Mountain bikers set their air-sprung forks and rear shocks by pressure, often at the trailhead. A tyre pump cannot reach these pressures, and it loses air from such a small spring when it is taken off. They need a hand-worked shock pump that fills the spring, shows its pressure and lets out a little air at a time. It travels in a rucksack and meets mud, rain and knocks.

The valve is a Schrader 8V1: 0.305 in x 32 thread, with a rim that is flat from 5.3 to 6.9 mm across. The core's pin lies from 0.25 mm above the rim to 0.9 mm below it, and may be pushed in 2 mm. Valves sit in tight corners, so the rider must be able to turn the reading towards himself once connected. Connecting and greasing need no tools.

The maker is a turned-parts shop. Its lathes take bar up to 32 mm, and it has no brazing. Volume is 50,000 a year.

| Need | Target or limit |
|---|---|
| Working pressure, set by the shocks | 300 psi (20.7 bar) |
| Push at that pressure | 200 N at most |
| Strokes to bring 100 cm³ to 10 bar | 130 at most |
| Air let out by a 0.2 s tap, from 200 psi in 100 cm³ | 15 psi at most |
| Thumb force for that | 40 N at most |
| Connection | sealed whenever the core is open |
| Clear space round the valve | 18 mm diameter |
| Packed size | 400 mm long, 90 mm high |
| Mass | 280 g at most |
| Palm surface | 25 mm across or more |
| Side load at the handle's end | 100 N closed, 50 N fully drawn |
| Burst, gauge excepted | above 60 bar |
| Factory cost | €14 at most |

# The design

**What the pressure asks of the hand**

1. *Bore.* At 20.7 bar a 10 mm bore pushes back with 2.07 MPa x 78.5 mm² = 163 N. That leaves 37 N for friction. An 11 mm bore already takes 197 N, and 12 mm takes 234 N.

2. *Stroke.* Filling 100 cm³ to 10 bar takes 1,000 cm³ of free air. The stroke is 143.5 mm. The piston ring uses 2.5 mm of it to change over, so 141 mm draws 11.1 cm³. An 8 mm bore would draw 7.1 cm³ and need 141 strokes before any loss. A longer barrel could make that up, but it lengthens the lever on the drawn rod.

3. *Trapped air.* Air left ahead of the piston expands again on the return. If it were 1/20.7 of the sweep, or 4.8%, the pump would stall at full pressure. I estimate 0.33 cm³, or 3.0%. The check valve's body therefore fills the barrel's mouth, and the piston stops 1.5 mm from it. An outer rubber bumper takes the blow.

**Reaching a buried valve**

4. *Hose or rigid nose.* A chuck fixed to the head would be shorter. But the 21 mm head and 44 mm gauge do not fit an 18 mm space, and the dial would face wherever the thread stopped. A short hose solves both. Its stem turns in the head, so the dial can be turned with the chuck tight.

5. *Gauge.* A bought dial gauge of nominal size 40, with an R1/8 stem, stands across the head. The pump is 80 mm high. A gauge 10 mm wider would use up the 90 mm. The bleed valve sits opposite, under the thumb.

**Keeping the air while connecting**

6. *Chuck.* The seal must meet the rim before a pin opens the core, and hold while the valve travels on. A fixed rubber seal that gave 2 mm at 20% squeeze would be 10 mm thick and stand 2 mm proud without support. Instead a 2 mm seal of 70 Shore rubber sits in a sliding brass carrier and stands 0.4 mm proud. A spring presses it on, helped by the air behind.

7. *Sequence.* The rim meets the seal 0.7 mm before the pin meets a level core, and 0.45 mm before the highest one. The carrier then stops on metal, with the core lifted 0.4 to 1.55 mm. Nut and sleeve turn round the stem, so neither hose nor seal twists. The chuck is 15.6 mm across.

**Valves that cost little**

8. *Intake.* A separate inlet valve means another seat, spring and port. Here the piston's O-ring floats in a wide groove: it seals at the rear when pushed, and lets air under it when pulled. The cost aim decides this.

9. *Check valve.* The chuck holds the shock's core open, so the pump needs its own non-return valve. A brass poppet carries a 2 x 1 O-ring onto a 90° cone. Under pressure the metal head lands too and limits the squeeze. The bleed valve uses the same ring and cone.

10. *Bleed.* The stem runs close in a reamed hole, and a vee 0.25 mm deep lets the air along it. This passes about as much as a 0.4 mm jet, an estimated 9 psi a tap. If the 1.2 mm vent were the narrowest place, its area would be nine times the jet's. Air on a 3.7 mm seal circle gives 22 N and the spring 5 N, so the button opens with 27 N.

**What a knock does**

11. *Rod.* Drawn out, the handle's end is 193.5 mm beyond the guide cap. At 50 N the 6 mm rod sees 9,675 N·mm / 21.2 mm³ = 456 MPa. Tempered 42CrMo4 at 30 HRC yields near 770 MPa. A 5 mm rod would see 788 MPa.

12. *Barrel.* Pressure hardly matters to a 2 mm wall. The 100 N knock on the closed pump gives 112 MPa at the head's mouth, and about 157 MPa at the thread root if the plain mouth took nothing. Aluminium 6061-T6, which yields from 240 MPa, bears that. A steel tube of this size would add about 67 g and take the pump to some 314 g. A 13 mm tube would leave only 0.5 mm outside the cap's M12 thread.

13. *Handle.* The knob is 29.5 mm across for the palm. Cut whole from 30 mm bar, the handle would use about 33 cm³. A separate knob and a stem from 14 mm bar use about 16 cm³, so cost decides for two pieces.

**Making**

- Head, cap, handle stem and knob: turned aluminium 6061, anodised except for the cap. The head's cross ports are milled and tapped, and its seal bores have lead-ins.
- Barrel: drawn tube with a smooth 10 mm bore, cut and threaded, anodised.
- Rod: bright bar, both ends alike, chromed.
- Piston, check parts, bleed stem, button, hose and chuck stems, core pin, carrier: turned from free-cutting brass C360, with slots milled where needed. The button is nickel plated.
- Hose fitting and bleed body: turned brass, nickel plated. Hexagons would need a spanner whenever the seals behind them are greased, so both have knurled round heads, 14 mm across like the cap.
- Chuck nut and sleeve: turned and knurled brass, nickel plated.
- Ferrules: drawn from C260 sheet, which is ductile enough to crimp. Crimping also suits a shop without brazing.
- Face seal: compression moulded nitrile. Springs: coiled stainless wire.
- Bought: gauge, braided 4.5 x 8.5 hose and O-rings.

**Assembly**

1. Put both rings on the check body, drop in poppet and spring, and push the head over them.
2. Screw the barrel into the head with thread lock until it clamps the check body.
3. Build the bleed valve, holding its stem by the slot, and screw it in by hand.
4. Fit piston, ring, inner bumper, cap, outer bumper, handle stem and knob to the rod. Thread lock holds piston, stem and knob. Grease the plunger, push it in and tighten the cap by hand.
5. Press the pin into the chuck stem. Add spring and carrier, then close nut and sleeve round them.
6. Put fitting and swivel seal on the hose stem, crimp both hose ends, and screw the fitting into the head by hand.
7. Screw in the gauge with thread lock as sealant, facing sideways. Test reading, leaks and bleed.

**Check against the brief**

- Pressure: to be tested. The gauge reads to 300 psi, and the trapped-air estimate allows it.
- Push: 163 N plus friction; to be tested.
- Strokes: about 110, from a mean net 9.4 cm³ a stroke plus a little for the hose; to be tested.
- Bleed tap: about 9 psi; to be tested. Thumb force: met, 27 N of 40 to open.
- Sealed while the core is open: to be tested on valves. By the sizes there is 0.45 mm in hand at the highest core, but 0.05 mm with the hose pushed at the valve.
- Space round the valve: met, 15.6 mm of 18.
- Reading turned once connected: met, the hose stem turns in the head. No tools: met for connecting and greasing, as chuck, cap, hose fitting and bleed body are all turned by hand. That the last two stay tight at 300 psi while the hose is turned is to be tested. The air presses the hose stem on its fitting with 2.07 MPa x 50.3 mm² = 104 N. At an assumed friction of 0.2 and a radius of 3.6 mm, the turning hose drags the fitting with 75 N·mm. Thumb and finger, at 30 N each, tighten the 14 mm knurl with 420 N·mm.
- Packed size: met, 359 mm of 400 with the hose straight, and 80 mm high of 90.
- Mass: met, 247 g of 280.
- Palm: met, 29.5 mm against 25.
- Side load: to be tested. Rod and barrel bear it by the sums above, but the rod's M4 ends have 3 mm necks and rely on the fit of handle and piston to spare them. Alone, the neck at the handle would see 3,850 N·mm / 2.65 mm³ = 1,450 MPa from the knock, so the fit's share has to be worked out before release.
- Burst: to be tested. At 60 bar the barrel has about 25 MPa at its front thread, and the hose is rated to burst at 100 bar.
- Cost: not costed, so the €14 isn't shown; parts and machine time at 50,000 a year must be priced. The floating ring, shared valve ring, two-piece handle and bought gauge serve it.
- Mud, rain and other knocks: not shown. The pump breathes through a 0.1 mm gap round the rod, with no wiper or filter; trials in wet grit must settle whether it needs one. A knock on the gauge and its thread is still to be calculated.

**Weak spots**

- At 300 psi trapped air leaves only about 4 cm³ of each stroke, so the last few psi come slowly.
- The drawn-out rod bends for good from about 85 N at the handle's end.
- Pushing the hose hard at the valve while connecting can take up to 0.4 mm off the sealing lead. Tolerances can use up the rest at the highest core, so the gap between ferrule and sleeve has to shrink.
- Hose fitting and bleed body can be unscrewed by hand under pressure. By the sizes, their seals let the air go within 1.4 mm, while 2 mm of thread still holds. Whether a full shock empties in that length is open; if not, the threads must be longer.
- The highest core is lifted 1.55 mm of its 2 mm. A batch of valves should be measured before production.

design.py (build123d, millimetres) builds the pieces and their assembly, and ends with product, the parts list, where each made piece names the folder of its shop programs. Its other words: bodies: what moves as one, the first standing still; joins: how the copies of a body hold; joints: a tree, each at 0 in the pose drawn; holds_by: the pair that keeps a setting, or hand, or load; stops: copies that meet at the end of a range; springs: their two ends; order: each copy with the way it comes from, and how far; show: about six seconds of the product at work; stands: false if it is held, hung or bolted down; set: formed after fitting; yearly: how many are made in a year; spec: the ratings, loads, sizes and flows of such a product; tolerances: datums, sizes and fits that matter, by piece. Part 1 of 2:

FILE: design.py
"""Shock pump: a 300 psi hand pump with gauge, bleed valve, hose and screw-on Schrader chuck."""
import math

from build123d import *


AXIS_H = 18  # the pump's axis runs along x at this height; x = 0 is the head's nose
RATED_BAR = 20.7  # 300 psi: 163 N on the piston
FINE = 0.75  # pitch of the metric fine threads; the hollow ones of hose fitting and chuck are under 0.4 d long
EDGE, LEAD = 0.2, 0.5  # broken edge; chamfer or lead-in
RELIEF_W, RELIEF_DROP = 1.5, 1  # thread relief: width, and diameter under the thread
DRILL_UNDER = 0.8  # tap drill under a fine thread
KNURL_DEPTH = 0.25

# O-rings, bore x cord, greased; each is drawn free, into what squeezes it
PORT_RING, BARREL_RING, PISTON_RING = (7, 1), (7.5, 1.5), (6.5, 2)
SEAT_RING, SWIVEL_RING, INNER_RING, CARRIER_RING = (2, 1), (6.5, 1), (5.5, 1.5), (6, 1)
OUTER_RING = (6, 3.5)  # 90 Shore A
RING_LEAD, RING_ANGLE = 0.45, 20  # lead-in of a bore that takes a ring: its depth a side, and its slope
SEAL_PLAY, SEAL_LAND = 0.1, 0.8  # a spigot's clearance in such a bore, and its length ahead of the ring

# Head
HEAD_D, HEAD_L, HEAD_EDGE, NOSE_D, NOSE_L = 21, 45, 1, 15, 2.5
PORT_X = 17  # gauge above, bleed valve below
NOSE_THREAD, NOSE_TAP_L, NOSE_CORE_L, SWIVEL_BORE, SWIVEL_FLOOR = 10, 6.2, 7.4, 8, 11.3  # M10 x 0.75, then the bore of the hose's swivel
PORT_D, PORT_SEAL_D, PORT_SEAL_L, PORT_ANGLE = 8, 8.6, 2.5, 30  # the bleed valve's M8 x 0.75, with a bore and lead-in for its ring
GALLERY_D, CHECK_X = 2.5, 23  # the gallery ends in the floor of the check valve's bore
SOCKET_X, SOCKET_PLAIN, PILOT_D, PILOT_L = 28, 1.2, 14.25, 6  # barrel's socket; its mouth, filled with thread lock, takes the tube's bending
GAUGE_THREAD, GAUGE_PITCH, GAUGE_DRILL = 9.73, 0.907, 8.8  # Rp1/8; the taper of the gauge's R1/8 is drawn parallel
GAUGE_DRILL_PAST = 1.4  # the tap goes down to the axis, for the 7.4 of full thread that ISO 7-1 asks, and the drill further
SPOT_D, SPOT_R = 11, 9  # spot face under the bleed valve

# Barrel and guide cap
BARREL_D, BARREL_L = 14, 180
BORE = 10  # the smooth bore of a mandrel-drawn tube
LAND_L, BARREL_THREAD_TO = 1, 10  # M14 x 0.75; it runs out inside the head, with no relief
PLUG_BORE, PLUG_BORE_L = 10.2, 4.7  # seat of the barrel's seal
CAP_THREAD, CAP_SPIGOT, CAP_TAP_L, CAP_BORE_L, CAP_RAMP = 12, 14, 15.2, 16.5, 1.5  # M12 x 0.75
CAP_L, CAP_KNURL_L, CAP_END_D, CAP_TEETH = 7.5, 5.5, 10.5, 54
CAP_HOLE = 6.2  # guides the rod and lets air in

# Plunger
ROD_D, ROD_L = 6, 178  # between its shoulders
STUD_D, STUD_PITCH, STUD_L, STUD_TAP_L, STUD_DRILL_L = 4, 0.7, 8, 9.2, 10.3  # M4
PISTON_D, PISTON_L, PISTON_GAP = 9.8, 15, 1.5  # at 200 N the outer bumper gives 0.8, and the piston stays clear
FLANGE_L, GROOVE_W, GROOVE_D = 1.5, 4.5, 6.6  # the ring floats in the groove, and seals at its rear
SLACK_D, RAMP_FROM, RAMP_TO = 5.4, 3.1, 4.3  # at the groove's front the ring hugs only the bore, and air passes under it
SLOT_W, SLOT_L = 1.5, 2.3  # lets that air through the flange
STEM_D, STEM_L, COLLAR_D, COLLAR_L, COLLAR_R, FLARE_L = 9.5, 33, 13.5, 3.5, 1, 5
STEM_PILOT_D, STEM_PILOT_L = 6.1, 8  # filled with thread lock, it takes the rod's bending
KNOB_THREAD, KNOB_STUD, KNOB_TAP_L, KNOB_DRILL_L = 6, 8.5, 9.7, 10.9  # M6 x 0.75
KNOB_D, KNOB_L, KNOB_HUB_D, KNOB_RIM_R, KNOB_DOME_R, KNOB_SLOPE = 29.5, 13.5, 11.5, 4.5, 35, 12

# Both valves shut on a 90 degree cone; under pressure the valve's head lands on it too, and spares the ring
SEAT_D, VALVE_HEAD_D, SEAT_GROOVE_W = 5.2, 4.8, 1.1
SEAT_SQUEEZE = 0.15  # the check valve's spring alone only seats its ring, and the air squeezes it

# Check valve; the barrel clamps its body in the head
CHECK_NOSE_L, CHECK_FLANGE_D, CHECK_FLANGE_L, PLUG_L, PLUG_GROOVE_D, PLUG_GROOVE_W = 3.8, 13, 2, 4.5, 7.8, 2
SEAT_Z, SEAT_HOLE_D, SEAT_HOLE_TO, INLET_D = -0.2, 2.5, 2.8, 1.5
POPPET_T, POPPET_TAIL_D, POPPET_TAIL_L = 1, 3, 2.8
POPPET_BEAD_D, POPPET_BEAD_L = 2.3, 0.2  # the bead keeps the ring
POPPET_CONE_L, POPPET_NOSE_D, POPPET_NOSE_L = 0.7, 1.6, 2.5  # nose and cone lead it into the seat's hole
POPPET_SLOT_W, POPPET_SLOT_L = 1, 1.6  # passes the air when the tail rests on the head
CHECK_SPRING_D, CHECK_WIRE, CHECK_COILS, CHECK_FREE = 4, 0.3, 4, 6

# Bleed valve
GRIP_D = 14  # bleed body and hose fitting are knurled like the cap, and turned by hand
BLEED_NECK_D, BLEED_NECK_L, BLEED_GRIP_L = 10.5, 1.9, 4.5
BLEED_STUD, POCKET_D, POCKET_Z, VENT_D, VENT_Z = 6.5, 5.1, -0.6, 1.2, -3.2
BLEED_HOLE, PIN_D, PIN_VEE = 3, 2.96, 0.25  # the stem runs close in a reamed hole, and a vee along it meters the air as a 0.4 jet would
BUTTON_D, BUTTON_H, BUTTON_DOME, BUTTON_PROUD = 8, 3.1, 1.2, 2.6
BUTTON_RECESS_D, BUTTON_BOSS_D, BUTTON_BOSS_L, BLEED_TRAVEL = 8.2, 3.5, 3.3, 1.5
PIN_THREAD, PIN_PITCH, PIN_STUD, PIN_RELIEF_D, PIN_RELIEF_W, BUTTON_TAP_L, BUTTON_DRILL_L = 2, 0.4, 3.8, 1.5, 1.1, 4.4, 5.1  # M2
PIN_HEAD_L, PIN_SLOT_W, PIN_SLOT_L = 1.8, 1, 0.8  # slotted for a screwdriver
BLEED_SPRING_D, BLEED_WIRE, BLEED_COILS, BLEED_FREE = 4.7, 0.5, 4, 7.8

# Hose; its stem swivels in the head, held in by the fitting
FITTING_GRIP_L, HOSE_NECK_D, HOSE_NECK_L = 6, 6.4, 1
FITTING_STUD, FITTING_HOLE, SWIVEL_GROOVE_D, SWIVEL_PLAY, AIRWAY_D = 5.2, 6.6, 6.4, 0.15, 2.4
BARB_L, BARB_TIP_D, BARB_ROOT_D, BARB_D, BARB_PITCH, BARB_COUNT = 9, 4, 4.7, 5.3, 2.1, 4
HOSE_D = 8.5
HOSE_BORE = 4.5
HOSE_RUN, HOSE_R, HOSE_BEND, HOSE_TAIL, HOSE_ROLL = 15, 110, 14, 24, -136
FERRULE_D, FERRULE_L, FERRULE_R = 10, 10, 1.5
FERRULE_T, FERRULE_HOLE = 0.5, 5.4  # the cup slips over the barbs and the swollen hose
CRIMP_D, CRIMP_FROM, CRIMP_RAMP, RIB_COUNT, RIB_W, RIB_H = 9.2, 1.7, 0.8, 6, 0.6, 0.3  # the dies close its wall behind the shoulder, and leave ridges

# Chuck, measured from its mouth; the valve pushes the seal's carrier down the stem's cup to its floor, and only nut and sleeve turn
VALVE_THREAD, VALVE_PITCH, VALVE_DRILL, VALVE_L = 7.75, 0.794, 7, 4.5  # Schrader 8V1, 0.305 in x 32
CHUCK_D, CHUCK_L, CHUCK_TEETH, CHUCK_NOSE_D, CHUCK_NOSE_L, NOSE_VEE_Z = 15.6, 17, 48, 11.5, 5.3, 2.4
CHUCK_SPLIT, CHUCK_WAIST, BAND_END, BAND_GROOVE_W, VEE_DEPTH = 8, 0.7, 13.7, 0.8, 0.4
CHUCK_THREAD, NUT_L, NUT_BORE, SLEEVE_TAP_TO, SLEEVE_FLOOR, SLEEVE_HOLE = 13, 12.7, 9.8, 13.6, 15.2, 6.2  # M13 x 0.75
CUP_Z, CUP_D, CUP_BORE, CHUCK_NECK_D, CHUCK_NECK_END = 8.7, 9.7, 8, 6, 17.4
SEAL_D, SEAL_L, SEAL_BORE, SEAL_FOOT_D, SEAL_FOOT_L = 6.6, 2, 4.6, 7.2, 0.8  # 70 Shore A; its foot keeps it in the carrier
SEAL_PROUD, RECESS_D, RECESS_GROOVE_D = 0.4, 6.4, 7.4  # at 20% squeeze the 8V1 rim, 6.9 across, lands on the carrier's face
CARRIER_L, CARRIER_FLANGE_L, CARRIER_GROOVE_D, CARRIER_POCKET_D, CARRIER_HOLE, CARRIER_TRAVEL = 7.8, 2.4, 6.3, 4.8, 3.6, 1.6
CARRIER_SPRING_D, CARRIER_WIRE, CARRIER_COILS, CARRIER_FREE = 4.6, 0.6, 5, 9.2
PIN_SETBACK = 0.7  # an 8V1 core's pin lies 0.25 above to 0.9 below its rim: at the stop, 2 deep, it is lifted 1.55 to 0.4
CORE_PIN_D, CORE_FOOT_D, CORE_FOOT_L = 2.5, 3.2, 0.8  # its foot centres the spring
CORE_SHANK_D, CORE_SHANK_L, CORE_SEAT_D, CORE_SEAT_L = 2.52, 4, 2.5, 4.8  # pressed into the stem
CORE_HOLE_D, CORE_HOLE_L, CORE_CROSS_D, CORE_CROSS_Z = 1.2, 2.7, 1, -2  # the air leaves the pin sideways

# Gauge, bought, nominal size 40; its sizes run from the dial's middle, over the thread's axis, toward the reader
GAUGE_H, SQUARE, SQUARE_FROM = 40, 11, 13  # heights count from the pump's axis
GAUGE_END, CASE_T, LENS_T, DIAL_T = 4.3, 0.5, 1.2, 0.6
CASE_D, CASE_BACK, CASE_R = 42.5, -7.5, 1.5
BEZEL_D, BEZEL_FROM, BEZEL_TO, WINDOW_D, LENS_Z = 44, 10, 16.8, 38, 14
DIAL_Z, SWEEP, FULL_PSI, PSI_R, BAR_R, TICK_W, TICK_DEPTH = 9.5, 270, 300, 13.7, 12.5, 0.4, 0.3
POINTER_Z, POINTER_T, POINTER_L, POINTER_TAIL, POINTER_W, POINTER_TIP = 11.5, 0.3, 16.5, 8, 2.2, 0.5
HUB_D, HUB_L, SPINDLE_D, STOP_D, STOP_R = 4.8, 1, 1, 1.2, 12.8
SCREW_X, SCREW_Y, SCREW_D, SCREW_PITCH, SCREW_HEAD_D, SCREW_HEAD_L, SCREW_L = 3.6, -13, 1.6, 0.35, 3.4, 1.2, 3

# Places that follow
BARREL_X = SOCKET_X + CHECK_FLANGE_L
BARREL_END = BARREL_X + BARREL_L
PLUG_END = CHECK_FLANGE_L + PLUG_L
PLUG_GROOVE_Z, CHECK_GROOVE_Z = PLUG_END - SEAL_LAND - PLUG_GROOVE_W, SEAL_LAND - CHECK_NOSE_L
PISTON_X = SOCKET_X + PLUG_END + PISTON_GAP
ROD_X = PISTON_X + PISTON_L
STEM_X = ROD_X + ROD_L - STEM_PILOT_L
STROKE = BARREL_END - CAP_SPIGOT - ROD_X - INNER_RING[1]
RING_FLOAT = GROOVE_W - PISTON_RING[1]
SEAT_SINK = (SEAT_D - SEAT_RING[0]) / 2 - SEAT_RING[1] - (SEAT_RING[1] / 2 - SEAT_SQUEEZE) * math.sqrt(2)  # of a valve's head into its cone
POPPET_X = SOCKET_X + SEAT_Z + SEAT_SINK
CHECK_FITTED = POPPET_X - POPPET_T - CHECK_X
CHECK_LIFT = CHECK_FITTED - POPPET_TAIL_L
BLEED_END = -BLEED_NECK_L - BLEED_GRIP_L
BUTTON_Z = BLEED_END - BUTTON_PROUD + BUTTON_H
BLEED_FITTED = POCKET_Z - BUTTON_Z
PIN_Z = BLEED_STUD - SEAT_SINK
PIN_L = PIN_Z - BUTTON_Z - BUTTON_BOSS_L
FERRULE_X = -FITTING_GRIP_L - HOSE_NECK_L
SWIVEL_END = SWIVEL_FLOOR - SWIVEL_PLAY
SWIVEL_GROOVE_X = SWIVEL_END - SEAL_LAND - RELIEF_W
SEAL_Z = VALVE_L - SEAL_PROUD
RECESS_L = SEAL_L - SEAL_PROUD
CUP_FLOOR = VALVE_L + CARRIER_L + CARRIER_TRAVEL
CARRIER_GROOVE_Z = CARRIER_L - SEAL_LAND - RELIEF_W
CARRIER_FITTED = CUP_FLOOR - VALVE_L - CARRIER_FLANGE_L
ZERO_ANGLE = 90 + SWEEP / 2
UP = (Align.CENTER, Align.CENTER, Align.MIN)


def section(*points):
    """Half section about z, through points (diameter, z)."""
    with BuildSketch(Plane.XZ) as half:
        with BuildLine():
            Polyline([(d / 2, z) for d, z in points], close=True)
        make_face()
    return half.sketch


def steps(z, *rounds):
    """Half section of rounds (diameter, to z), one after the other from z."""
    points = [(0, z)]
    for d, to in rounds:
        points += [(d, points[-1][1]), (d, to)]
    return section(*points, (0, points[-1][1]))


def point_length(d):
    return d / 2 / math.tan(math.radians(59))


def tapped(z, way, d, tap_l, drill_d, drill_l):
    """Half section of a blind tapped hole that ends in the drill's point."""
    depths = [(0, 0), (d, 0), (d, tap_l), (drill_d, tap_l), (drill_d, drill_l), (0, drill_l + point_length(drill_d))]
    return section(*[(across, z + way * depth) for across, depth in depths])


def lead_in(d, z, way, angle=RING_ANGLE):
    """Points (diameter, z) of the cone that leads an O-ring into a bore."""
    return [(d + 2 * RING_LEAD, z), (d, z + way * RING_LEAD / math.tan(math.radians(angle)))]


def seat(hole_d, z, way):
    """Points (diameter, z) of a valve's cone."""
    return [(SEAT_D, z), (hole_d, z + way * (SEAT_D - hole_d) / 2)]


def cone(points):
    return section((0, points[0][1]), *points, (0, points[-1][1]))


def rims(builder, *circles):
    """The round edges (diameter, z) of a turned piece."""
    return [e for e in builder.edges().filter_by(GeomType.CIRCLE) for d, z in circles
            if abs(e.radius - d / 2) < 1e-4 and (e.arc_center - Vector(0, 0, z)).length < 1e-4]


def knurl(d, teeth, z):
    """The vees of a straight knurl, a crest on x."""
    with BuildSketch(Plane.XY.offset(z)) as vees:
        with PolarLocations(d / 2, teeth, 180 / teeth):
            Rectangle(KNURL_DEPTH * math.sqrt(2), KNURL_DEPTH * math.sqrt(2), rotation=45)
    return vees.sketch


def barb(z, way):
    """Half section of a hose tail that stands on z."""
    points, rise = [(0, 0), (BARB_ROOT_D, 0)], (BARB_D - BARB_ROOT_D) / 2
    for k in range(BARB_COUNT, 0, -1):
        foot = BARB_L - k * BARB_PITCH
        points += [(BARB_ROOT_D, foot), (BARB_D, foot + rise), (BARB_D, foot + rise + EDGE)]
    return section(*[(d, z + way * h) for d, h in points + [(BARB_TIP_D, BARB_L), (0, BARB_L)]])


def make_head():
    with BuildPart() as head:
        revolve(section((0, 0), (NOSE_D, 0), (HEAD_D, NOSE_L), (HEAD_D, HEAD_L), (0, HEAD_L)), Axis.Z)
        chamfer(rims(head, (HEAD_D, HEAD_L)), HEAD_EDGE)
        revolve(steps(0, (NOSE_THREAD, NOSE_TAP_L), (NOSE_THREAD - DRILL_UNDER, NOSE_CORE_L), (SWIVEL_BORE, SWIVEL_FLOOR), (GALLERY_D, CHECK_X),
                      (PORT_SEAL_D, SOCKET_X), (BARREL_D - DRILL_UNDER, SOCKET_X + SOCKET_PLAIN), (BARREL_D, HEAD_L - PILOT_L), (PILOT_D, HEAD_L)),
                Axis.Z, mode=Mode.SUBTRACT)
        chamfer(rims(head, (PILOT_D, HEAD_L)), EDGE)
        for mouth in (lead_in(SWIVEL_BORE, NOSE_CORE_L, 1), lead_in(PORT_SEAL_D, SOCKET_X, -1)):
            revolve(cone(mouth), Axis.Z, mode=Mode.SUBTRACT)
        for way, rounds in ((-1, [(GAUGE_DRILL, -GAUGE_DRILL_PAST), (GAUGE_THREAD, 0)]),
                            (1, [(PORT_D, 0), (PORT_SEAL_D, SPOT_R - PORT_SEAL_L), (SPOT_D, SPOT_R)])):
            for d, start in rounds:
                with Locations(Plane((way * start, 0, PORT_X), z_dir=(way, 0, 0))):
                    Cylinder(d / 2, HEAD_D, align=UP, mode=Mode.SUBTRACT)
        (mouth_d, _), (_, depth) = lead_in(PORT_SEAL_D, 0, 1, PORT_ANGLE)
        with Locations(Plane((SPOT_R, 0, PORT_X), z_dir=(-1, 0, 0))):
            Cone(mouth_d / 2, PORT_SEAL_D / 2, depth, align=UP, mode=Mode.SUBTRACT)
    return head.part


def make_barrel():
    land_d, cap_drill = BARREL_D - RELIEF_DROP, CAP_THREAD - DRILL_UNDER
    with BuildPart() as barrel:
        revolve(steps(0, (land_d, LAND_L), (BARREL_D, BARREL_L)), Axis.Z)
        revolve(section((land_d, LAND_L), (BARREL_D, LAND_L), (BARREL_D, LAND_L + LEAD)), Axis.Z, mode=Mode.SUBTRACT)
        chamfer(rims(barrel, (BARREL_D, BARREL_L)), EDGE)
        revolve(section((0, 0), (BORE, 0), (BORE, BARREL_L - CAP_BORE_L - CAP_RAMP), (cap_drill, BARREL_L - CAP_BORE_L),  # the ramp leads the piston ring in
                        (cap_drill, BARREL_L - CAP_TAP_L), (CAP_THREAD, BARREL_L - CAP_TAP_L), (CAP_THREAD, BARREL_L), (0, BARREL_L)),
                Axis.Z, mode=Mode.SUBTRACT)
        revolve(cone([*lead_in(PLUG_BORE, 0, 1), (PLUG_BORE, PLUG_BORE_L)]), Axis.Z, mode=Mode.SUBTRACT)
    return barrel.part


def make_cap():
    with BuildPart() as cap:
        revolve(steps(-CAP_SPIGOT, (CAP_THREAD, -RELIEF_W), (CAP_THREAD - RELIEF_DROP, 0), (BARREL_D, CAP_L)), Axis.Z)
        revolve(section((BARREL_D, CAP_KNURL_L), (BARREL_D, CAP_L), (CAP_END_D, CAP_L)), Axis.Z, mode=Mode.SUBTRACT)
        Hole(CAP_HOLE / 2)
        chamfer(rims(cap, (CAP_THREAD, -CAP_SPIGOT)), LEAD)
        chamfer(rims(cap, (CAP_HOLE, -CAP_SPIGOT), (CAP_HOLE, CAP_L)), EDGE)
        extrude(knurl(BARREL_D, CAP_TEETH, 0), CAP_L, mode=Mode.SUBTRACT)
    return cap.part


def make_rod():
    neck_d = STUD_D - RELIEF_DROP
    with BuildPart() as rod:
        revolve(steps(-STUD_L, (STUD_D, -RELIEF_W), (neck_d, 0), (ROD_D, ROD_L), (neck_d, ROD_L + RELIEF_W), (STUD_D, ROD_L + STUD_L)), Axis.Z)
        chamfer(rims(rod, (STUD_D, -STUD_L), (STUD_D, ROD_L + STUD_L)), LEAD)
        chamfer(rims(rod, (ROD_D, 0), (ROD_D, ROD_L)), 0.3)
    return rod.part


def make_piston():
    with BuildPart() as piston:
        revolve(steps(0, (PISTON_D, FLANGE_L), (SLACK_D, RAMP_TO), (GROOVE_D, FLANGE_L + GROOVE_W), (PISTON_D, PISTON_L)), Axis.Z)
        revolve(section((SLACK_D, RAMP_FROM), (GROOVE_D, RAMP_TO), (SLACK_D, RAMP_TO)), Axis.Z)
        chamfer(rims(piston, (PISTON_D, 0), (PISTON_D, PISTON_L)), LEAD)
        revolve(tapped(PISTON_L, -1, STUD_D, STUD_TAP_L, STUD_D - STUD_PITCH, STUD_DRILL_L), Axis.Z, mode=Mode.SUBTRACT)
        Box(2 * PISTON_D, SLOT_W, SLOT_L, align=UP, mode=Mode.SUBTRACT)
    return piston.part


def make_handle_stem():
    with BuildPart() as stem:
        with BuildSketch(Plane.XZ) as half:
            with BuildLine():
                TangentArc((STEM_D / 2, COLLAR_L + FLARE_L), (COLLAR_D / 2, COLLAR_L), tangent=(0, -1))
                Polyline((COLLAR_D / 2, COLLAR_L), (COLLAR_D / 2, 0), (0, 0), (0, STEM_L), (STEM_D / 2, STEM_L), (STEM_D / 2, COLLAR_L + FLARE_L))
            make_face()
            fillet(half.vertices().group_by(Axis.X)[-1], COLLAR_R)
        revolve(axis=Axis.Z)
        revolve(steps(STEM_L, (KNOB_THREAD - RELIEF_DROP, STEM_L + RELIEF_W), (KNOB_THREAD, STEM_L + KNOB_STUD)), Axis.Z)
        chamfer(rims(stem, (KNOB_THREAD, STEM_L + KNOB_STUD), (STEM_D, STEM_L)), LEAD)
        Cylinder(STEM_PILOT_D / 2, STEM_PILOT_L, align=UP, mode=Mode.SUBTRACT)
        chamfer(rims(stem, (STEM_PILOT_D, 0)), EDGE)
        revolve(tapped(STEM_PILOT_L, 1, STUD_D, STUD_TAP_L, STUD_D - STUD_PITCH, STUD_DRILL_L), Axis.Z, mode=Mode.SUBTRACT)
    return stem.part

def make_knob():
    dome_angle = math.degrees(math.asin((KNOB_D / 2 - KNOB_RIM_R) / (KNOB_DOME_R - KNOB_RIM_R)))
    with BuildPart() as knob:
        with BuildSketch(Plane.XZ):
            with BuildLine():
                dome = JernArc((0, KNOB_L), (1, 0), KNOB_DOME_R, -dome_angle)
                rim = JernArc(dome @ 1, dome % 1, KNOB_RIM_R, dome_angle + KNOB_SLOPE - 180)
                TangentArc(rim @ 1, (KNOB_HUB_D / 2, 0), tangent=rim % 1)
                Polyline((KNOB_HUB_D / 2, 0), (0, 0), (0, KNOB_L))
            make_face()
        revolve(axis=Axis.Z)
        revolve(tapped(0, 1, KNOB_THREAD, KNOB_TAP_L, KNOB_THREAD - DRILL_UNDER, KNOB_DRILL_L), Axis.Z, mode=Mode.SUBTRACT)
    return knob.part


def make_check_body():
    nose_d, plug_d = PORT_SEAL_D - SEAL_PLAY, PLUG_BORE - SEAL_PLAY
    with BuildPart() as body:
        revolve(steps(-CHECK_NOSE_L, (nose_d, CHECK_GROOVE_Z), (PORT_RING[0], CHECK_GROOVE_Z + RELIEF_W), (nose_d, 0), (CHECK_FLANGE_D, CHECK_FLANGE_L),
                      (plug_d, PLUG_GROOVE_Z), (PLUG_GROOVE_D, PLUG_GROOVE_Z + PLUG_GROOVE_W), (plug_d, PLUG_END)), Axis.Z)
        chamfer(rims(body, (nose_d, -CHECK_NOSE_L), (plug_d, PLUG_END)), EDGE)
        revolve(cone([(SEAT_D, -CHECK_NOSE_L), *seat(SEAT_HOLE_D, SEAT_Z, 1), (SEAT_HOLE_D, SEAT_HOLE_TO),
                      (INLET_D, SEAT_HOLE_TO + point_length(SEAT_HOLE_D - INLET_D)), (INLET_D, PLUG_END)]), Axis.Z, mode=Mode.SUBTRACT)
    return body.part


def make_poppet():
    bead = SEAT_GROOVE_W + POPPET_BEAD_L
    with BuildPart() as poppet:
        revolve(steps(-POPPET_T - POPPET_TAIL_L, (POPPET_TAIL_D, -POPPET_T), (VALVE_HEAD_D, 0), (SEAT_RING[0], SEAT_GROOVE_W),
                      (POPPET_BEAD_D, bead), (POPPET_NOSE_D, POPPET_NOSE_L)), Axis.Z)
        revolve(section((POPPET_NOSE_D, bead), (POPPET_BEAD_D, bead), (POPPET_NOSE_D, bead + POPPET_CONE_L)), Axis.Z)
        chamfer(rims(poppet, (POPPET_NOSE_D, POPPET_NOSE_L)), EDGE)
        with Locations((0, 0, -POPPET_T - POPPET_TAIL_L)):
            Box(VALVE_HEAD_D, POPPET_SLOT_W, POPPET_SLOT_L, align=UP, mode=Mode.SUBTRACT)
    return poppet.part


def make_spring(d, wire, length):
    # the coils are drawn as the tube that they fill
    with BuildPart() as spring:
        Cylinder(d / 2, length, align=UP)
        Hole(d / 2 - wire)
    return spring.part


def make_ring(bore, cord):
    with BuildPart() as ring:
        Torus((bore + cord) / 2, cord / 2)
    return ring.part


def grip(top, bottom):
    """A knurled round head that is turned by hand."""
    with BuildPart() as round_head:
        revolve(steps(bottom, (GRIP_D, top)), Axis.Z)
        chamfer(rims(round_head, (GRIP_D, bottom), (GRIP_D, top)), LEAD)
        extrude(knurl(GRIP_D, CAP_TEETH, bottom), top - bottom, mode=Mode.SUBTRACT)
    return round_head.part


def make_bleed_body():
    with BuildPart() as body:
        revolve(steps(-BLEED_NECK_L, (BLEED_NECK_D, 0), (PORT_SEAL_D - SEAL_PLAY, PORT_SEAL_L - RELIEF_W), (PORT_RING[0], PORT_SEAL_L), (PORT_D, BLEED_STUD)), Axis.Z)
        chamfer(rims(body, (PORT_D, BLEED_STUD)), LEAD)
        add(grip(-BLEED_NECK_L, BLEED_END))
        revolve(steps(BLEED_END, (BUTTON_RECESS_D, BUTTON_Z + BLEED_TRAVEL), (POCKET_D, POCKET_Z), (BLEED_HOLE, BLEED_STUD)), Axis.Z, mode=Mode.SUBTRACT)
        revolve(cone(seat(BLEED_HOLE, BLEED_STUD, -1)), Axis.Z, mode=Mode.SUBTRACT)
        with Locations(Plane((0, 0, VENT_Z), z_dir=(0, 1, 0))):  # the air leaves at the rear
            Cylinder(VENT_D / 2, GRIP_D, align=UP, mode=Mode.SUBTRACT)
    return body.part


def make_bleed_stem():
    with BuildPart() as stem:
        revolve(steps(-PIN_L - PIN_STUD, (PIN_THREAD, -PIN_L - PIN_RELIEF_W), (PIN_RELIEF_D, -PIN_L), (PIN_D, -SEAT_GROOVE_W),
                      (SEAT_RING[0], 0), (VALVE_HEAD_D, PIN_HEAD_L)), Axis.Z)  # the shank's shoulder lifts the ring off its seat
        chamfer(rims(stem, (PIN_THREAD, -PIN_L - PIN_STUD), (PIN_D, -PIN_L)), EDGE)
        with Locations((0, 0, PIN_HEAD_L)):
            Box(2 * VALVE_HEAD_D, PIN_SLOT_W, 2 * PIN_SLOT_L, mode=Mode.SUBTRACT)
        with Locations((0, PIN_D / 2, -PIN_L)):
            Box(PIN_VEE * math.sqrt(2), PIN_VEE * math.sqrt(2), PIN_L - SEAT_GROOVE_W, rotation=(0, 0, 45), align=UP, mode=Mode.SUBTRACT)
    return stem.part


def make_button():
    with BuildPart() as button:
        with BuildSketch(Plane.XZ) as half:
            with BuildLine():
                dome = TangentArc((0, -BUTTON_H), (BUTTON_D / 2, BUTTON_DOME - BUTTON_H), tangent=(1, 0))
                Polyline(dome @ 1, (BUTTON_D / 2, 0), (BUTTON_BOSS_D / 2, 0), (BUTTON_BOSS_D / 2, BUTTON_BOSS_L), (0, BUTTON_BOSS_L), dome @ 0)
            make_face()
            fillet(half.vertices().group_by(Axis.X)[-1].sort_by(Axis.Y)[0], 0.6)
        revolve(axis=Axis.Z)
        revolve(tapped(BUTTON_BOSS_L, -1, PIN_THREAD, BUTTON_TAP_L, PIN_THREAD - PIN_PITCH, BUTTON_DRILL_L), Axis.Z, mode=Mode.SUBTRACT)
    return button.part


def make_hose_fitting():
    with BuildPart() as fitting:
        revolve(steps(0, (NOSE_THREAD - RELIEF_DROP, RELIEF_W), (NOSE_THREAD, FITTING_STUD)), Axis.Z)
        chamfer(rims(fitting, (NOSE_THREAD, FITTING_STUD)), LEAD)
        add(grip(0, -FITTING_GRIP_L))
        Hole(FITTING_HOLE / 2)
        chamfer(rims(fitting, (FITTING_HOLE, -FITTING_GRIP_L)), EDGE)
    return fitting.part


def make_hose_stem():
    head_d = SWIVEL_BORE - SEAL_PLAY
    with BuildPart() as stem:
        revolve(steps(FERRULE_X, (HOSE_NECK_D, FITTING_STUD + SWIVEL_PLAY), (head_d, SWIVEL_GROOVE_X), (SWIVEL_GROOVE_D, SWIVEL_GROOVE_X + RELIEF_W),
                      (head_d, SWIVEL_END)), Axis.Z)
        chamfer(rims(stem, (head_d, SWIVEL_END)), EDGE)
        revolve(barb(FERRULE_X, -1), Axis.Z)
        Hole(AIRWAY_D / 2)
    return stem.part


def make_hose():
    with BuildPart() as hose:
        with BuildLine(Plane.XZ):
            run = Line((0, 0), (0, HOSE_RUN))
            sag = JernArc(run @ 1, run % 1, HOSE_R, -HOSE_BEND)
            Line(sag @ 1, sag @ 1 + sag % 1 * HOSE_TAIL)
        with BuildSketch():
            Circle(HOSE_D / 2)
            Circle(HOSE_BORE / 2, mode=Mode.SUBTRACT)
        sweep()
    return hose.part


def make_cup(inset, length=FERRULE_L):
    """The outside of the drawn cup that a ferrule is crimped from, or its inside."""
    with BuildPart() as cup:
        revolve(steps(inset, (FERRULE_D - 2 * inset, length)), Axis.Z)
        fillet(rims(cup, (FERRULE_D - 2 * inset, inset)), FERRULE_R - inset)
    return cup.part


def make_ferrule():
    with BuildPart() as ferrule:
        for inset, mode in ((0, Mode.ADD), (FERRULE_T, Mode.SUBTRACT)):
            add(make_cup(inset, CRIMP_FROM), mode=mode)
            wall = [(FERRULE_D, CRIMP_FROM), (CRIMP_D, CRIMP_FROM + CRIMP_RAMP), (CRIMP_D, FERRULE_L)]
            revolve(cone([(d - 2 * inset, z) for d, z in wall]), Axis.Z, mode=mode)
        Hole(FERRULE_HOLE / 2)
        with BuildSketch(Plane.XY.offset(FERRULE_L)):
            with PolarLocations(CRIMP_D / 2, RIB_COUNT):
                Rectangle(2 * RIB_H, RIB_W)
        extrude(amount=CRIMP_FROM + EDGE - FERRULE_L)
    return ferrule.part


def make_chuck_nut():
    with BuildPart() as nut:
        revolve(steps(0, (CHUCK_NOSE_D, CHUCK_NOSE_L), (CHUCK_D, CHUCK_SPLIT), (CHUCK_THREAD - RELIEF_DROP, CHUCK_SPLIT + RELIEF_W), (CHUCK_THREAD, NUT_L)), Axis.Z)
        chamfer(rims(nut, (CHUCK_NOSE_D, 0), (CHUCK_D, CHUCK_SPLIT)), CHUCK_WAIST)
        chamfer(rims(nut, (CHUCK_D, CHUCK_NOSE_L), (CHUCK_THREAD, NUT_L)), LEAD)
        revolve(section((CHUCK_NOSE_D, NOSE_VEE_Z - LEAD), (CHUCK_NOSE_D - 2 * VEE_DEPTH, NOSE_VEE_Z), (CHUCK_NOSE_D, NOSE_VEE_Z + LEAD)), Axis.Z, mode=Mode.SUBTRACT)
        revolve(steps(0, (VALVE_THREAD, VALVE_L), (NUT_BORE, NUT_L)), Axis.Z, mode=Mode.SUBTRACT)
        chamfer(rims(nut, (VALVE_THREAD, 0), (NUT_BORE, NUT_L)), EDGE)
        extrude(knurl(CHUCK_D, CHUCK_TEETH, 0), NUT_L, mode=Mode.SUBTRACT)
    return nut.part


def make_chuck_sleeve():
    with BuildPart() as sleeve:
        revolve(steps(CHUCK_SPLIT, (CHUCK_D, BAND_END), (CHUCK_D - 2 * CHUCK_WAIST, BAND_END + BAND_GROOVE_W), (CHUCK_D, CHUCK_L)), Axis.Z)
        chamfer(rims(sleeve, (CHUCK_D, CHUCK_SPLIT)), CHUCK_WAIST)
        chamfer(rims(sleeve, (CHUCK_D, CHUCK_L)), LEAD)
        revolve(steps(CHUCK_SPLIT, (CHUCK_THREAD, SLEEVE_TAP_TO), (CHUCK_THREAD - DRILL_UNDER, SLEEVE_FLOOR), (SLEEVE_HOLE, CHUCK_L)), Axis.Z, mode=Mode.SUBTRACT)
        extrude(knurl(CHUCK_D, CHUCK_TEETH, CHUCK_SPLIT), BAND_END - CHUCK_SPLIT, mode=Mode.SUBTRACT)
    return sleeve.part


def make_chuck_stem():
    with BuildPart() as stem:
        revolve(steps(CUP_Z, (CUP_D, SLEEVE_FLOOR), (CHUCK_NECK_D, CHUCK_NECK_END)), Axis.Z)
        revolve(barb(CHUCK_NECK_END, 1), Axis.Z)
        revolve(steps(CUP_Z, (CUP_BORE, CUP_FLOOR), (CORE_SEAT_D, CUP_FLOOR + CORE_SEAT_L), (AIRWAY_D, CHUCK_NECK_END + BARB_L)), Axis.Z, mode=Mode.SUBTRACT)
        revolve(cone(lead_in(CUP_BORE, CUP_Z, 1)), Axis.Z, mode=Mode.SUBTRACT)
        chamfer(rims(stem, (CUP_D, CUP_Z)), EDGE)
    return stem.part


def make_core_pin():
    tip = SEAL_Z + PIN_SETBACK - CUP_FLOOR
    with BuildPart() as pin:
        revolve(steps(tip, (CORE_PIN_D, -CORE_FOOT_L), (CORE_FOOT_D, 0), (CORE_SHANK_D, CORE_SHANK_L)), Axis.Z)
        chamfer(rims(pin, (CORE_PIN_D, tip), (CORE_SHANK_D, CORE_SHANK_L)), 0.3)
        revolve(section((0, CORE_SHANK_L), (CORE_HOLE_D, CORE_SHANK_L), (CORE_HOLE_D, -CORE_HOLE_L), (0, -CORE_HOLE_L - point_length(CORE_HOLE_D))),
                Axis.Z, mode=Mode.SUBTRACT)
        with Locations(Plane.XZ.shift_origin((0, 0, CORE_CROSS_Z))):
            Hole(CORE_CROSS_D / 2)
    return pin.part


def make_seal_carrier():
    flange_d, body_d = CUP_D - SEAL_PLAY, CUP_BORE - SEAL_PLAY
    with BuildPart() as carrier:
        revolve(steps(0, (flange_d, CARRIER_FLANGE_L), (body_d, CARRIER_GROOVE_Z), (CARRIER_GROOVE_D, CARRIER_GROOVE_Z + RELIEF_W), (body_d, CARRIER_L)), Axis.Z)
        chamfer(rims(carrier, (flange_d, 0), (body_d, CARRIER_L)), 0.3)
        revolve(steps(0, (RECESS_D, RECESS_L - SEAL_FOOT_L), (RECESS_GROOVE_D, RECESS_L), (CARRIER_HOLE, CARRIER_FLANGE_L), (CARRIER_POCKET_D, CARRIER_L)),
                Axis.Z, mode=Mode.SUBTRACT)
    return carrier.part


def make_face_seal():
    with BuildPart() as seal:
        revolve(steps(0, (SEAL_D, SEAL_L - SEAL_FOOT_L), (SEAL_FOOT_D, SEAL_L)), Axis.Z)
        Hole(SEAL_BORE / 2)
        chamfer(rims(seal, (SEAL_D, 0)), EDGE)
    return seal.part


# The bought gauge: the dial lies in xy and faces +z; tube and movement stay undrawn
def make_gauge_socket():
    stud = Plane((0, -GAUGE_H, 0), x_dir=(1, 0, 0), z_dir=(0, 1, 0))
    with BuildPart() as socket:
        with BuildSketch(stud.offset(SQUARE_FROM)) as square:
            Rectangle(SQUARE, SQUARE)
            chamfer(square.vertices(), LEAD)
        extrude(amount=GAUGE_H - SQUARE_FROM + HUB_D)
        with Locations(stud.offset(GAUGE_END)):
            Cylinder(GAUGE_THREAD / 2, SQUARE_FROM - GAUGE_END, align=UP)
            Cylinder(AIRWAY_D / 2, SQUARE_FROM, align=UP, mode=Mode.SUBTRACT)
        with BuildSketch(Plane.XY.offset(CASE_BACK + CASE_T)):  # carries dial and case
            with Locations((0, SCREW_Y / 2)):
                Rectangle(SQUARE, HUB_D - SCREW_Y)
        extrude(amount=DIAL_Z - DIAL_T - CASE_BACK - CASE_T)
        with Locations(*[(x, SCREW_Y, z) for x in (-SCREW_X, SCREW_X) for z in (DIAL_Z - DIAL_T, CASE_BACK + CASE_T)]):
            Cylinder(SCREW_D / 2, 2 * SCREW_L, mode=Mode.SUBTRACT)
        with Locations((0, 0, DIAL_Z)):
            Cylinder(SPINDLE_D / 2 + 0.03, 2 * SCREW_L, mode=Mode.SUBTRACT)
    return socket.part


def make_gauge_case():
    with BuildPart() as case:
        revolve(steps(CASE_BACK, (CASE_D, LENS_Z)), Axis.Z)
        fillet(rims(case, (CASE_D, CASE_BACK)), CASE_R)
        offset(amount=-CASE_T, openings=case.faces().sort_by(Axis.Z)[-1])
        with Locations((0, -CASE_D / 2, 0)):
            Box(SQUARE, SQUARE / 2, SQUARE, mode=Mode.SUBTRACT)
        with Locations((-SCREW_X, SCREW_Y), (SCREW_X, SCREW_Y)):  # two rear screws
            Hole(SCREW_D / 2)
    return case.part


def make_gauge_bezel():
    lip = LENS_Z + LENS_T
    with BuildPart() as bezel:
        revolve(section((CASE_D, BEZEL_FROM), (BEZEL_D - LEAD, BEZEL_FROM), (BEZEL_D, lip), (BEZEL_D, BEZEL_TO), (CASE_D - LEAD, BEZEL_TO),
                        (WINDOW_D, lip + EDGE), (WINDOW_D, lip), (CASE_D, lip)), Axis.Z)
        fillet(rims(bezel, (BEZEL_D, BEZEL_TO)), 0.8)
    return bezel.part


def make_gauge_lens():
    with BuildPart() as lens:
        revolve(steps(LENS_Z, (CASE_D, LENS_Z + LENS_T)), Axis.Z)
    return lens.part


def make_gauge_dial():
    bar_angle = SWEEP / RATED_BAR
    with BuildPart() as dial:
        revolve(steps(DIAL_Z - DIAL_T, (CASE_D - 2 * CASE_T - EDGE, DIAL_Z)), Axis.Z)
        with BuildSketch(Plane.XY.offset(DIAL_Z)):
            for r in (PSI_R, BAR_R):
                with BuildLine():
                    CenterArc((0, 0), r, ZERO_ANGLE, -SWEEP)
                trace(line_width=TICK_W)
            for psi, length in ((10, 1.2), (50, 1.9)):
                with PolarLocations(PSI_R + length / 2, FULL_PSI // psi + 1, ZERO_ANGLE, -SWEEP, endpoint=True):
                    Rectangle(length, TICK_W)
            for bar, count, length in ((0.5, 42, 0.8), (1, 21, 1.3), (5, 5, 1.8)):
                with PolarLocations(BAR_R - length / 2, count, ZERO_ANGLE, -bar_angle * bar * count):
                    Rectangle(length, TICK_W)
        extrude(amount=-TICK_DEPTH, mode=Mode.SUBTRACT)
        Hole(SPINDLE_D)
        with Locations(stop_at):
            Hole(STOP_D / 2)
        with Locations((-SCREW_X, SCREW_Y), (SCREW_X, SCREW_Y)):
            Hole(SCREW_D / 2)
    return dial.part


def make_gauge_pointer():
    with BuildPart() as pointer:
        with BuildSketch(Plane.XY.offset(POINTER_Z)):
            Polygon((-POINTER_TAIL, -POINTER_W / 2), (POINTER_L, -POINTER_TIP / 2), (POINTER_L, POINTER_TIP / 2), (-POINTER_TAIL, POINTER_W / 2), align=None)
            with Locations((-POINTER_TAIL, 0)):
                Circle(POINTER_W / 2)
            Circle(HUB_D / 2 + EDGE)
            Circle(SPINDLE_D / 2, mode=Mode.SUBTRACT)
        extrude(amount=POINTER_T)
    return pointer.part


def make_gauge_hub():
    top = POINTER_Z + POINTER_T + HUB_L
    with BuildPart() as hub:
        revolve(steps(DIAL_Z - SCREW_L, (SPINDLE_D, POINTER_Z + POINTER_T), (HUB_D, top)), Axis.Z)
        with Locations((0, 0, top)):
            Hole(SPINDLE_D / 2, HUB_L / 2)
    return hub.part


def make_gauge_stop():
    with BuildPart() as stop:
        revolve(steps(DIAL_Z - DIAL_T, (STOP_D, DIAL_Z), (2 * STOP_D, DIAL_Z + LEAD), (STOP_D, POINTER_Z + HUB_L)), Axis.Z)
        fillet(rims(stop, (STOP_D, POINTER_Z + HUB_L), (2 * STOP_D, DIAL_Z + LEAD)), 0.4)
    return stop.part

def make_gauge_screw():
    with BuildPart() as screw:
        revolve(steps(-SCREW_L, (SCREW_D, 0), (SCREW_HEAD_D, SCREW_HEAD_L)), Axis.Z)
        fillet(rims(screw, (SCREW_HEAD_D, SCREW_HEAD_L)), 1)
        with Locations((0, 0, SCREW_HEAD_L)):
            for turn in (0, 90):
                Box(SCREW_D, TICK_W, 1, rotation=(0, 0, turn), mode=Mode.SUBTRACT)
    return screw.part


def on_axis(x):
    return Location((x, 0, AXIS_H), (0, 90, 0))


bleed_at = Location((PORT_X, 0, AXIS_H - SPOT_R), (0, 0, 38))
gauge_at = Location((PORT_X, 0, AXIS_H + GAUGE_H), (90, 0, 0))
hose_at = Pos(FERRULE_X - FERRULE_T, 0, AXIS_H) * Rot(HOSE_ROLL, 0, 0) * Rot(0, -90, 0)
hose_end = hose_at * Pos(HOSE_R, 0, HOSE_RUN) * Rot(0, HOSE_BEND, 0) * Pos(-HOSE_R, 0, HOSE_TAIL)
chuck_at = hose_end * Pos(0, 0, FERRULE_T + CHUCK_NECK_END) * Rot(180, 0, 0)
pointer_half = (POINTER_W + (POINTER_TIP - POINTER_W) * (STOP_R + POINTER_TAIL) / (POINTER_L + POINTER_TAIL)) / 2
stop_at = Rot(0, 0, ZERO_ANGLE) * Pos(STOP_R, pointer_half + STOP_D / 2)  # the pointer rests on it at zero

if __name__ == "__main__":
    port_ring, seat_ring, ferrule, screw = make_ring(*PORT_RING), make_ring(*SEAT_RING), make_ferrule(), make_gauge_screw()
    assembly = Compound(children=[
        on_axis(0) * make_head(),  # Head-1
        on_axis(BARREL_X) * make_barrel(),  # Barrel-1
        on_axis(SOCKET_X + PLUG_GROOVE_Z + PLUG_GROOVE_W / 2) * make_ring(*BARREL_RING),  # Barrel seal-1
        on_axis(BARREL_END) * make_cap(),  # Guide cap-1
        on_axis(ROD_X) * make_rod(),  # Rod-1
        on_axis(PISTON_X) * make_piston(),  # Piston-1
        on_axis(PISTON_X + FLANGE_L + GROOVE_W - PISTON_RING[1] / 2) * make_ring(*PISTON_RING),  # Piston ring-1
        on_axis(ROD_X + INNER_RING[1] / 2) * make_ring(*INNER_RING),  # Inner bumper-1
        on_axis(STEM_X - OUTER_RING[1] / 2) * make_ring(*OUTER_RING),  # Outer bumper-1
        on_axis(STEM_X) * make_handle_stem(),  # Handle stem-1
        on_axis(STEM_X + STEM_L) * make_knob(),  # Knob-1
        on_axis(SOCKET_X) * make_check_body(),  # Check body-1
        on_axis(CHECK_X) * make_spring(CHECK_SPRING_D, CHECK_WIRE, CHECK_FITTED),  # Check spring-1
        on_axis(POPPET_X) * make_poppet(),  # Check poppet-1
        on_axis(POPPET_X + SEAT_RING[1] / 2) * seat_ring,  # Check seal-1
        bleed_at * make_bleed_body(),  # Bleed body-1
        bleed_at * Pos(0, 0, PORT_SEAL_L - RELIEF_W / 2) * port_ring,  # Port seal-1
        on_axis(SOCKET_X + CHECK_GROOVE_Z + RELIEF_W / 2) * port_ring,  # Port seal-2
        bleed_at * Pos(0, 0, PIN_Z) * make_bleed_stem(),  # Bleed stem-1
        bleed_at * Pos(0, 0, PIN_Z - SEAT_RING[1] / 2) * seat_ring,  # Bleed seal-1
        bleed_at * Pos(0, 0, BUTTON_Z) * make_spring(BLEED_SPRING_D, BLEED_WIRE, BLEED_FITTED),  # Bleed spring-1
        bleed_at * Pos(0, 0, BUTTON_Z) * make_button(),  # Bleed button-1
        on_axis(0) * make_hose_fitting(),  # Hose fitting-1
        on_axis(0) * make_hose_stem(),  # Hose stem-1
        on_axis(SWIVEL_GROOVE_X + RELIEF_W / 2) * make_ring(*SWIVEL_RING),  # Swivel seal-1
        hose_at * make_hose(),  # Hose-1
        hose_at * Pos(0, 0, -FERRULE_T) * ferrule,  # Ferrule-1
        chuck_at * Pos(0, 0, CHUCK_NECK_END) * ferrule,  # Ferrule-2
        chuck_at * make_chuck_stem(),  # Chuck stem-1
        chuck_at * Pos(0, 0, CUP_FLOOR) * make_core_pin(),  # Core pin-1
        chuck_at * Pos(0, 0, VALVE_L + CARRIER_FLANGE_L) * make_spring(CARRIER_SPRING_D, CARRIER_WIRE, CARRIER_FITTED),  # Carrier spring-1
        chuck_at * Pos(0, 0, VALVE_L) * make_seal_carrier(),  # Seal carrier-1
        chuck_at * Pos(0, 0, VALVE_L + CARRIER_GROOVE_Z + RELIEF_W / 2) * make_ring(*CARRIER_RING),  # Carrier seal-1
        chuck_at * Pos(0, 0, SEAL_Z) * make_face_seal(),  # Face seal-1
        chuck_at * make_chuck_nut(),  # Chuck nut-1
        chuck_at * make_chuck_sleeve(),  # Chuck sleeve-1
        gauge_at * make_gauge_socket(),  # Gauge socket-1
        gauge_at * make_gauge_case(),  # Gauge case-1
        gauge_at * make_gauge_bezel(),  # Gauge bezel-1
        gauge_at * make_gauge_lens(),  # Gauge lens-1
        gauge_at * make_gauge_dial(),  # Gauge dial-1
        gauge_at * Rot(0, 0, ZERO_ANGLE) * make_gauge_pointer(),  # Gauge pointer-1
        gauge_at * make_gauge_hub(),  # Gauge hub-1
        gauge_at * stop_at * make_gauge_stop(),  # Gauge stop pin-1
        *[gauge_at * Pos(x, SCREW_Y, DIAL_Z) * screw for x in (-SCREW_X, SCREW_X)],  # Gauge screw
        *[gauge_at * Pos(x, SCREW_Y, CASE_BACK) * Rot(180, 0, 0) * screw for x in (-SCREW_X, SCREW_X)],  # Gauge screw
    ])


def thread(male, d, pitch, z0, z1, x=0, y=0):
    return {"male": male, "d": d, "pitch": pitch, "from": [x, y, z0], "to": [x, y, z1]}


def made(folder, material, finish, *threads):
    return {"folder": folder, "material": material, "finish": finish, "threads": list(threads)}


def o_ring(size):
    return {"bought": f"ORING {size[0]}x{size[1]}", "material": NBR, "finish": "black rubber"}


def gauge(material, finish, grams, **more):
    return {"bought": "pressure gauge 40, 0 to 300 psi (20.7 bar), R1/8 below", "material": material, "finish": finish, "grams": grams, **more}


def at(place, x=0, y=0, z=0):
    return list((place * Pos(x, y, z)).position)


def put(copy, way, travel):
    return {"put": [copy], "from": list(way), "travel": travel}


ALU, BRASS, SHEET_BRASS, STEEL = "aluminium 6061-T6", "brass C360", "brass C260", "alloy steel 42CrMo4"  # the steel is bought tempered, 30 HRC
SPRING_WIRE = "stainless steel 304"
NBR, BLACK = "rubber NBR", "black anodised"
FRONT, REAR, ABOVE, BELOW = (-1, 0, 0), (1, 0, 0), (0, 0, 1), (0, 0, -1)
TO_HOSE = chuck_at.z_axis.direction
# cap, chuck, hose fitting and bleed body are only screwed tight, so that their seals can be greased and changed
THREAD_LOCKED = [("Barrel-1", "Head-1"), ("Piston-1", "Rod-1"), ("Handle stem-1", "Rod-1"), ("Knob-1", "Handle stem-1"), ("Bleed button-1", "Bleed stem-1"),
                 ("Gauge socket-1", "Head-1")]
GAUGE_COPIES = [f"Gauge {name}-1" for name in ("socket", "case", "bezel", "lens", "dial", "pointer", "hub", "stop pin")] + [f"Gauge screw-{k}" for k in (1, 2, 3, 4)]

product = {
    "name": "Bicycle shock pump",
    "yearly": 50000,
    "stands": False,
    "pieces": {
        "Head": made("head", ALU, BLACK, thread(False, NOSE_THREAD, FINE, 0, NOSE_TAP_L),
                     thread(False, BARREL_D, FINE, HEAD_L - PILOT_L, SOCKET_X + SOCKET_PLAIN),
                     {"male": False, "d": GAUGE_THREAD, "pitch": GAUGE_PITCH, "from": [-HEAD_D / 2, 0, PORT_X], "to": [0, 0, PORT_X]},
                     {"male": False, "d": PORT_D, "pitch": FINE, "from": [SPOT_R - PORT_SEAL_L, 0, PORT_X], "to": [GAUGE_DRILL_PAST, 0, PORT_X]}),
        "Barrel": made("barrel", ALU, BLACK, thread(True, BARREL_D, FINE, LAND_L, BARREL_THREAD_TO), thread(False, CAP_THREAD, FINE, BARREL_L, BARREL_L - CAP_TAP_L)),
        "Guide cap": made("guide_cap", ALU, "aluminium", thread(True, CAP_THREAD, FINE, -CAP_SPIGOT, -RELIEF_W)),
        "Rod": made("rod", STEEL, "chrome", thread(True, STUD_D, STUD_PITCH, -STUD_L, -RELIEF_W),
                    thread(True, STUD_D, STUD_PITCH, ROD_L + STUD_L, ROD_L + RELIEF_W)),
        "Piston": made("piston", BRASS, "brass", thread(False, STUD_D, STUD_PITCH, PISTON_L, PISTON_L - STUD_TAP_L)),
        "Handle stem": made("handle_stem", ALU, BLACK, thread(False, STUD_D, STUD_PITCH, STEM_PILOT_L, STEM_PILOT_L + STUD_TAP_L),
                            thread(True, KNOB_THREAD, FINE, STEM_L + KNOB_STUD, STEM_L + RELIEF_W)),
        "Knob": made("knob", ALU, BLACK, thread(False, KNOB_THREAD, FINE, 0, KNOB_TAP_L)),
        "Check body": made("check_body", BRASS, "brass"),
        "Check poppet": made("check_poppet", BRASS, "brass"),
        "Check spring": made("check_spring", SPRING_WIRE, "stainless steel"),
        "Bleed body": made("bleed_body", BRASS, "nickel", thread(True, PORT_D, FINE, BLEED_STUD, PORT_SEAL_L)),
        "Bleed stem": made("bleed_stem", BRASS, "brass", thread(True, PIN_THREAD, PIN_PITCH, -PIN_L - PIN_STUD, -PIN_L - PIN_RELIEF_W)),
        "Bleed button": made("bleed_button", BRASS, "nickel", thread(False, PIN_THREAD, PIN_PITCH, BUTTON_BOSS_L, BUTTON_BOSS_L - BUTTON_TAP_L)),
        "Bleed spring": made("bleed_spring", SPRING_WIRE, "stainless steel"),
        "Hose fitting": made("hose_fitting", BRASS, "nickel", thread(True, NOSE_THREAD, FINE, FITTING_STUD, RELIEF_W)),
        "Hose stem": made("hose_stem", BRASS, "brass"),
        "Ferrule": {**made("ferrule", SHEET_BRASS, "nickel"), "set": True},
        "Chuck stem": made("chuck_stem", BRASS, "brass"),
        "Core pin": made("core_pin", BRASS, "brass"),
        "Chuck nut": made("chuck_nut", BRASS, "nickel", thread(False, VALVE_THREAD, VALVE_PITCH, 0, VALVE_L), thread(True, CHUCK_THREAD, FINE, NUT_L, CHUCK_SPLIT + RELIEF_W)),
        "Chuck sleeve": made("chuck_sleeve", BRASS, "nickel", thread(False, CHUCK_THREAD, FINE, CHUCK_SPLIT, SLEEVE_TAP_TO)),
        "Seal carrier": made("seal_carrier", BRASS, "brass"),
        "Carrier spring": made("carrier_spring", SPRING_WIRE, "stainless steel"),
        "Face seal": made("face_seal", NBR, "black rubber"),
        "Hose": {"bought": "braided NBR air hose 4.5 x 8.5, 25 bar working, 100 bar burst", "material": NBR, "finish": "black rubber", "grams": 4},
        "Barrel seal": o_ring(BARREL_RING), "Piston ring": o_ring(PISTON_RING), "Inner bumper": o_ring(INNER_RING), "Outer bumper": o_ring(OUTER_RING),
        "Check seal": o_ring(SEAT_RING), "Bleed seal": o_ring(SEAT_RING), "Port seal": o_ring(PORT_RING), "Swivel seal": o_ring(SWIVEL_RING),
        "Carrier seal": o_ring(CARRIER_RING),
        "Gauge socket": gauge("brass", "nickel", 30, threads=[
            {"male": True, "d": GAUGE_THREAD, "pitch": GAUGE_PITCH, "from": [0, SQUARE_FROM - GAUGE_H, 0], "to": [0, GAUGE_END - GAUGE_H, 0]},
            *[thread(False, SCREW_D, SCREW_PITCH, z, z + way * SCREW_L, x, SCREW_Y) for x in (-SCREW_X, SCREW_X) for z, way in ((DIAL_Z - DIAL_T, -1), (CASE_BACK + CASE_T, 1))]]),
        "Gauge case": gauge("steel DC01", "chrome", 16),
        "Gauge bezel": gauge("steel DC01", "chrome", 5),
        "Gauge lens": gauge("PC", "clear", 2),
        "Gauge dial": gauge("aluminium", "#3c3b42 paint", 2, inside="white paint"),
        "Gauge pointer": gauge("aluminium", "#e0a830 paint", 0.1),
        "Gauge hub": gauge("brass", "nickel", 0.2),
        "Gauge stop pin": gauge("brass", "nickel", 0.04),
        "Gauge screw": gauge("brass", "nickel", 0.1, threads=[thread(True, SCREW_D, SCREW_PITCH, 0, -SCREW_L)]),
    },
